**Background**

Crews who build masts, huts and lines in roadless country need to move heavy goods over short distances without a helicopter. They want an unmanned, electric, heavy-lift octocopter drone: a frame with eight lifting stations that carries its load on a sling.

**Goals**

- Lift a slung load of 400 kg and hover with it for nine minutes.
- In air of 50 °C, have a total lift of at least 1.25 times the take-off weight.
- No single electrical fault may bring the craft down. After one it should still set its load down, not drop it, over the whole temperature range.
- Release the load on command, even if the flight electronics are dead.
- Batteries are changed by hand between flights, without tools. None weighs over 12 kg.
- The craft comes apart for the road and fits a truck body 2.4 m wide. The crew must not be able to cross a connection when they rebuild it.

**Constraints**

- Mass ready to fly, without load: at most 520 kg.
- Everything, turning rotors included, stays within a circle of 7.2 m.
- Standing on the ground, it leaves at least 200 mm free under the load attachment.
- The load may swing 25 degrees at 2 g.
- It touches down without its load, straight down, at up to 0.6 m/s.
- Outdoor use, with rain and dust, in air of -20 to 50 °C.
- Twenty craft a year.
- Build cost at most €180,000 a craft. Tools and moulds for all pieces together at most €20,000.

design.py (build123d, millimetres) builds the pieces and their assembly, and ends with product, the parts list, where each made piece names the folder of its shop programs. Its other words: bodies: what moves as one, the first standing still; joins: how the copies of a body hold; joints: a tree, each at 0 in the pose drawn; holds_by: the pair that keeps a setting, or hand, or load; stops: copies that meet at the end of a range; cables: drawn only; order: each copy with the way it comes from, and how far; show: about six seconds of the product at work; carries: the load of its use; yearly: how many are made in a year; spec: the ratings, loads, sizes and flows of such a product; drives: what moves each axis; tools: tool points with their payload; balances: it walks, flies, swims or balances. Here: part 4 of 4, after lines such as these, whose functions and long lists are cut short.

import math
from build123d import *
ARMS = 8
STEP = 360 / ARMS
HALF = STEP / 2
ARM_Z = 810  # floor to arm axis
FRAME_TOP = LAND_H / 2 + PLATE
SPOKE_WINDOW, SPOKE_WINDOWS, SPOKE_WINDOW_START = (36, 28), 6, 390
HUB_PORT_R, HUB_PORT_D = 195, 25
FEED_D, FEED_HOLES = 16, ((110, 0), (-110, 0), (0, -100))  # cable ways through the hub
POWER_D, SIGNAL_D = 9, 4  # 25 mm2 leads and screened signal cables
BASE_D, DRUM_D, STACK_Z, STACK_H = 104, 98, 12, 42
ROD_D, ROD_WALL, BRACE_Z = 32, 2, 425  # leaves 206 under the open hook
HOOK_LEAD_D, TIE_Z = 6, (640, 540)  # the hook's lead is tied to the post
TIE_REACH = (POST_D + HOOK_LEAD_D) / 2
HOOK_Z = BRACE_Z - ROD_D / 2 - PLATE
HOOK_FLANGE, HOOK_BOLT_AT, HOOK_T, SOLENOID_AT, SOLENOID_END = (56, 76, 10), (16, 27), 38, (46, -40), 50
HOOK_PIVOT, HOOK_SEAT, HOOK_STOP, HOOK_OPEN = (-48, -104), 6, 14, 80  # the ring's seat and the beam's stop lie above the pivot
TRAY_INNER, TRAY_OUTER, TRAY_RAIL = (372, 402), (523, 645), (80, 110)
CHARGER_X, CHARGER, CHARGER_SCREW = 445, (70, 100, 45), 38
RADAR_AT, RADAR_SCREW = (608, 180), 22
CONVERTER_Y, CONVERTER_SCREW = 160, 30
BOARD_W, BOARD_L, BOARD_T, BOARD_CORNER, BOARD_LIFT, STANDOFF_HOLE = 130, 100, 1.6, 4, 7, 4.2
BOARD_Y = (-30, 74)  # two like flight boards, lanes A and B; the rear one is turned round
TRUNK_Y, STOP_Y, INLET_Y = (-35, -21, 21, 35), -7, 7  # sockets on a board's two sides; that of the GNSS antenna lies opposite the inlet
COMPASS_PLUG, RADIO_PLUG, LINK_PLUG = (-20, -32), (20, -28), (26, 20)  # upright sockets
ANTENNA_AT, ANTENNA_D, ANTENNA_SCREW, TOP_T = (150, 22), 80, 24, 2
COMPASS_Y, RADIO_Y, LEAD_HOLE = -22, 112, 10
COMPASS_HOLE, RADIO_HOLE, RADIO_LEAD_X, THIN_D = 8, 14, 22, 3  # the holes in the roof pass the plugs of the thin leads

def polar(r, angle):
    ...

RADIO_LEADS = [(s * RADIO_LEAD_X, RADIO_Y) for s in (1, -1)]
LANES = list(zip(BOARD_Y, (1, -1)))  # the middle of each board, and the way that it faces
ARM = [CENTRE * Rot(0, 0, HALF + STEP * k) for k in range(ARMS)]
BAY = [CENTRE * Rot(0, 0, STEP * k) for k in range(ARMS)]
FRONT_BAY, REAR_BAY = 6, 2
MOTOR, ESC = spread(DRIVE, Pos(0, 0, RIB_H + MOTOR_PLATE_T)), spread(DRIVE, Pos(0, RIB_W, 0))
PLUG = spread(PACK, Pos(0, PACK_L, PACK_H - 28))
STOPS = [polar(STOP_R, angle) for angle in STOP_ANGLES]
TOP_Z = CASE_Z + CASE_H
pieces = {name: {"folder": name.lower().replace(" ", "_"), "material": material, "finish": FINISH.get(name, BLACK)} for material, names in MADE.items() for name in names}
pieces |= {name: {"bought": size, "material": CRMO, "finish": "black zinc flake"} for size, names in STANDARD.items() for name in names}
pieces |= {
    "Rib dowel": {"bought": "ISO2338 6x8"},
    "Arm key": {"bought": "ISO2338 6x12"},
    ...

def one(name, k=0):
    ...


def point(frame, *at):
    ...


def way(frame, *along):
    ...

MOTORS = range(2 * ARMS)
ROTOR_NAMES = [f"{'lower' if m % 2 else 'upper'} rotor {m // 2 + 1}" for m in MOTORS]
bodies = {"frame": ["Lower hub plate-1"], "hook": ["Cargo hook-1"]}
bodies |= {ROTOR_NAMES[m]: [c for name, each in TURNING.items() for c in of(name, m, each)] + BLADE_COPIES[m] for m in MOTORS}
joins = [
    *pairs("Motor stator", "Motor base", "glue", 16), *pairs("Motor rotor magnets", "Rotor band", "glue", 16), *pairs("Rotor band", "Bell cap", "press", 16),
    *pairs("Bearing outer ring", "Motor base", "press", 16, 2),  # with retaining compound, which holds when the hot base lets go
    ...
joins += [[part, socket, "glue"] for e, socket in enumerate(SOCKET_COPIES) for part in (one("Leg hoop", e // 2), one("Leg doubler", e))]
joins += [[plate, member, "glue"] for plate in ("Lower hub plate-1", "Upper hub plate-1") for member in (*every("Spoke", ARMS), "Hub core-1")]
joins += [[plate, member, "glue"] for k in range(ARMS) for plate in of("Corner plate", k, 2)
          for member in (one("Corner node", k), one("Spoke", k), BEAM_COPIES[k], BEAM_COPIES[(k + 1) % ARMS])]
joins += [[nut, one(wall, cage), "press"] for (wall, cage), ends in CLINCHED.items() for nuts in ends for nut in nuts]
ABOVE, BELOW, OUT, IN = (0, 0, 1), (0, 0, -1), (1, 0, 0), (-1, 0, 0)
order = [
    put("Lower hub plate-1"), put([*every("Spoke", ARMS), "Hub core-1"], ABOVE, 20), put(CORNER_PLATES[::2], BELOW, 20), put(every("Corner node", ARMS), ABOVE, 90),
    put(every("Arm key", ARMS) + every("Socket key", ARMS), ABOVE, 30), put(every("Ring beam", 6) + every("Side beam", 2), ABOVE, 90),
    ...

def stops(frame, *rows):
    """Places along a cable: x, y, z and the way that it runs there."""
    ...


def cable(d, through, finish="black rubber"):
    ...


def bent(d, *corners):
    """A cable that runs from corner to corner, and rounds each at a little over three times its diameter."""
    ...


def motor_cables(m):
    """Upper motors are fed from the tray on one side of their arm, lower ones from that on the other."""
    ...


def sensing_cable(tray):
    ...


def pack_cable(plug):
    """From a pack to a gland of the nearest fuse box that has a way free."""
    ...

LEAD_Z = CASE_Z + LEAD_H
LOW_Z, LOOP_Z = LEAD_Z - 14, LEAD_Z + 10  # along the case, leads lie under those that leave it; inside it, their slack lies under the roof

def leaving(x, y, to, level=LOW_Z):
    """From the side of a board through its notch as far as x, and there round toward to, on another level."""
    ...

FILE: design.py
def trunk(lane, k):
    """From a flight board down spoke k. Lane A leaves it for the next tray and lane B for the one before, so that no tray has both by one way."""
    x, y = polar(HUB_PORT_R, HALF + STEP * k)
    sx, sy, s, corner = math.copysign(1, x), math.copysign(1, y), (1, -1)[lane], abs(y) > abs(x)
    start = BOARD_Y[lane] + sy * TRUNK_Y[2 + corner]
    x, y = (x, y - s * sy * SIGNAL_D) if corner else (x - s * sx * SIGNAL_D, y)
    if corner:
        run = sx * (117 + 7 * lane)
        over = [*leaving(run, start, y), (run, y, LOW_Z), (x, y, LOW_Z)]
    elif abs(y - start) > 60:
        over = [*leaving(x, start, y), (x, y, LOW_Z)]
    else:
        over = [*leaving(x - sx * 30, start, y)[:2], (x, y, LEAD_Z)]
    level, tray = 8 - s * 6, BAY[(k + (s > 0)) % ARMS]
    down = [point(ARM[k], *at) for at in ((HUB_PORT_R + 45, s * 14, level), (SPOKE_WINDOW_START - 8, s * 14, 0), (SPOKE_WINDOW_START + 8, s * 42, 0))]
    return bent(SIGNAL_D, *over, (x, y, ARM_Z + level), *down, *[point(tray, 420, -s * (CHARGER[1] / 2 + out), -20) for out in (25, 0)])


def lane_cables(lane):
    """Each lane has its own converter, GNSS antenna, contact in each stop switch, and port of the radio."""
    middle, turn = LANES[lane]
    s, inlet, stop, under = -turn, middle + turn * INLET_Y, middle + turn * STOP_Y, ARM_Z - FRAME_TOP - 22
    feed, antenna, (ax, ay) = s * FEED_HOLES[0][0], turn * ANTENNA_AT[0], STOPS[1]
    rx, ry, roof, apart = turn * RADIO_PLUG[0], middle + turn * RADIO_PLUG[1], RADIO_LEADS[lane], 7 * lane
    return [
        cable(5, stops(BAY[REAR_BAY if s > 0 else FRONT_BAY], (CHARGER_X - CHARGER[0] / 2, 0, -25, -1, 0, 0), (360, 0, -25, -1, 0, 0), (230, 0, -62, -1, 0, 0), (CONVERTER_Y + 22, 0, -62, -1, 0, 0))),
        bent(SIGNAL_D, *leaving(feed, inlet, 0)[:2 + lane], (feed, 0, LOW_Z), (feed, 0, under), (feed, s * CONVERTER_Y, under), (s * 40, s * CONVERTER_Y, under)),
        bent(SIGNAL_D, *leaving(antenna, inlet, ANTENNA_AT[1], LEAD_Z + 10), (antenna, ANTENNA_AT[1], LEAD_Z + 10), (antenna, ANTENNA_AT[1], TOP_Z + TOP_T)),
        *[bent(SIGNAL_D, *[(side * a, b, c) for a, b, c in (
            *leaving(131 + apart, stop, ay), (131 + apart, apart - 125, LOW_Z), (ax + 42, ay + 13 + apart, LOW_Z), (ax + 42, ay + 13 + apart, ARM_Z - 24),
            (ax, ay - 3.5 + apart, ARM_Z - 24), (ax, ay - 3.5 + apart, ARM_Z + FRAME_TOP - 44))]) for side in (1, -1)],
        bent(THIN_D, (rx, ry, LEAD_Z), (rx, ry, LOOP_Z), (rx, ry - 35, LOOP_Z), (turn * 42, ry - 35, LOOP_Z), (turn * 42, RADIO_Y, LOOP_Z), (*roof, LOOP_Z), (*roof, TOP_Z + TOP_T)),
    ]


# Rails:
#   89 V (charged to 99.6), 16 times: pack (220 A, 330 A peak) with its own 200 A fuse - plug (240 A) - twin lead - 175 A fuse - contactor (250 A) - 25 mm2 leads and
#     the arm's coupling (240 A) - supply plug (240 A) - speed controller (240 A, 300 A peak) - phase plug (240 A) - three leads of its motor. A pack gives 110 A in
#     loaded hover and 220 A for the seconds of full thrust; the motor takes 145 A and 220 A. Its Hall sensors and thermistor have their own lead and way in the phase
#     plug. Each pack reports its charge and temperature through its plug, the fuse box and the sensing lead, so that the mixer eases the rotor of a weak pack.
#     A flight warms the cells by 24 K. They are cooled in their charger or warm themselves, and the craft arms only with all of them at 15 to 35 C, so that they
#     stay under 60 C in air of -20 to 50 C. Once it is armed, a pack's protection warns and does not trip.
#   24 V coil supply, 5 A, in each pre-charge unit, from either of its two packs. It closes its two contactors one after the other (3.8 A for 0.1 s, then 0.08 A) on a
#     command over CAN, and latches them: a reset of the flight boards leaves them closed, and a fault of a tray stops two rotors, on different arms.
#   Lanes A and B are two flight boards that share no supply, chip, plug or lead; either flies the craft alone. They compare their states over a link with a resistor in
#     each line. The speed controllers follow lane A while it is sound, and lane B otherwise.
#   24 V, 8 A, for each lane: 89 V - 5 A fuse - front (A) or rear (B) pre-charge unit - isolated converter - inlet of the board. There it parts into three fuses, which
#     the converter can clear: 1 A for the board, 0.5 A for its port of the radio, and 3 A for the hook (2.5 A for 0.2 s). Hook and compass hang on lane A; the hook's
#     second winding fires from its own capacitor, on the radio's jettison contact. The radio's own battery runs it when both lanes are dead, and the craft arms only
#     with that battery at least half full.
#   5 V, 0.5 A, and 3.3 V, made on each board behind a hold-up capacitor: microcontroller, three inertial sensors, barometer, CAN. Its GNSS antenna and the compass
#     have a short-circuit-proof 5 V, 0.3 A, of their own.
#   Run line, 4 mA, for each lane: 24 V - one contact of the left and one of the right stop switch, each on a lead of its own - a resistor for each trunk - pre-charge
#     units. These close only with both lines live, and open when both have been dead for 0.3 s. Either stop switch opens both lines, and locks the craft for work on
#     the ground. With rotors turning, the operator's stop is the radio, whose two cut-off contacts ground both lines without a microcontroller. On the ground, a lost
#     radio link opens the contactors too.
#   CAN, a bus for each lane and tray, sixteen in all: controller and driver of its own on the board - trunk - isolating repeater in the pre-charge unit - signal cable -
#     speed controller, and the radar at the front tray. A short in one trunk leaves the other fifteen at work. The hook has a serial line of its own.
COMPASS_AT, LINK_ENDS = (COMPASS_PLUG[0], BOARD_Y[0] + COMPASS_PLUG[1]), [(turn * LINK_PLUG[0], middle + turn * LINK_PLUG[1]) for middle, turn in LANES]
cables = [
    *[c for m in MOTORS for c in motor_cables(m)], *map(sensing_cable, BAY), *map(pack_cable, PLUG),
    *[c for lane in (0, 1) for c in (*lane_cables(lane), *[trunk(lane, k) for k in range(ARMS)])],
    bent(THIN_D, (*LINK_ENDS[0], LEAD_Z), (*LINK_ENDS[0], LOOP_Z), *[(x, sum(BOARD_Y) / 2, LOOP_Z) for x, _ in LINK_ENDS], (*LINK_ENDS[1], LOOP_Z), (*LINK_ENDS[1], LEAD_Z)),
    bent(THIN_D, (*COMPASS_AT, LEAD_Z), *[(x, y, LOOP_Z) for x, y in (COMPASS_AT, (COMPASS_AT[0], -100), (-45, -100), (-45, -45), (0, -45), (0, COMPASS_Y))], (0, COMPASS_Y, TOP_Z + TOP_T)),
    bent(HOOK_LEAD_D, (0, BOARD_Y[0] - BOARD_L / 2, LEAD_Z), (*FEED_HOLES[2], LEAD_Z), (*FEED_HOLES[2], ARM_Z - 70), (0, -TIE_REACH, TIE_Z[0] + 20), (0, -TIE_REACH, TIE_Z[1] - 20),
         *[(SOLENOID_AT[0], -SOLENOID_END - out, z) for out, z in ((22, BRACE_Z + 30), (22, HOOK_Z + SOLENOID_AT[1]), (0, HOOK_Z + SOLENOID_AT[1]))]),
    cable(SIGNAL_D, stops(BAY[FRONT_BAY], (RADAR_AT[0] - 28, 165, -52, -1, 0, 0), (TRAY_OUTER[0] + 4, 160, -78, -1, 0, 0), (500, 140, -42, 0, -0.4, 1), (485, 115, -25, -0.5, -1, 0.2),
                          (470, CHARGER[1] / 2, -20, 0, -1, 0))),
]


def spin(turns):
    return {name: 360 * turns for name in ROTOR_NAMES}


HOOK_AXIS, HOOK_POINT = [HOOK_PIVOT[0], 0, HOOK_Z + HOOK_PIVOT[1]], [0, 0, HOOK_Z + HOOK_PIVOT[1] + HOOK_SEAT]
HOOK_PARTS = ["Cargo hook case-1", "Cargo hook-1"]
product = {
    "name": "Heavy-lift coaxial octocopter cargo drone",
    "yearly": 20,
    "pieces": pieces,
    "bodies": bodies,
    "joins": joins,
    "joints": [*[{"name": name, "type": "hinge", "on": "frame", "moves": name, "at": point(f, 0, 0, STACK_Z), "axis": way(f, *ABOVE)} for name, f in zip(ROTOR_NAMES, MOTOR)],
               {"name": "hook", "type": "hinge", "on": "frame", "moves": "hook", "at": HOOK_AXIS, "axis": [0, 1, 0], "range": [0, HOOK_OPEN], "holds_by": HOOK_PARTS}],
    "stops": [{"joint": "hook", "at": angle, "between": HOOK_PARTS} for angle in (0, HOOK_OPEN)],
    "drives": [{"joint": ROTOR_NAMES[m], "by": [one("Motor stator", m), one("Motor rotor magnets", m)], "rated": 43, "peak": 69, "speed": 2700 * 6} for m in MOTORS],
    "tools": [{"on": "Cargo hook-1", "at": HOOK_POINT, "payload_kg": 400}],  # the load hangs on a sling with a swivel under its ring
    "balances": True,
    "cables": cables,
    "order": order,
    "show": [{"move": spin(5), "seconds": 2.5, "steady": True}, {"move": spin(6) | {"hook": HOOK_OPEN}, "seconds": 0.5, "steady": True},
             {"move": spin(9), "seconds": 1.5, "steady": True}, {"move": spin(13) | {"hook": 0}, "seconds": 2, "steady": True}],
    "carries": [{"on": ["Cargo hook-1"], "newtons": 4000}],
    # Loaded hover asks 38 N m of each rotor at 2150 rpm. At 2700 rpm and 58 N m an upper rotor gives 960 N and a lower one 690 N: with the heading held 13.2 kN,
    # and 11.8 kN in air of 50 C. With a tray out 9.9 kN are left; on a hot day with low packs that is less than the weight, and the load is dropped.
    "spec": {"grams": 460000, "volts": 89, "watts": 170000, "run_hours": 0.15, "use": "outdoor", "celsius": [-20, 50]},
}
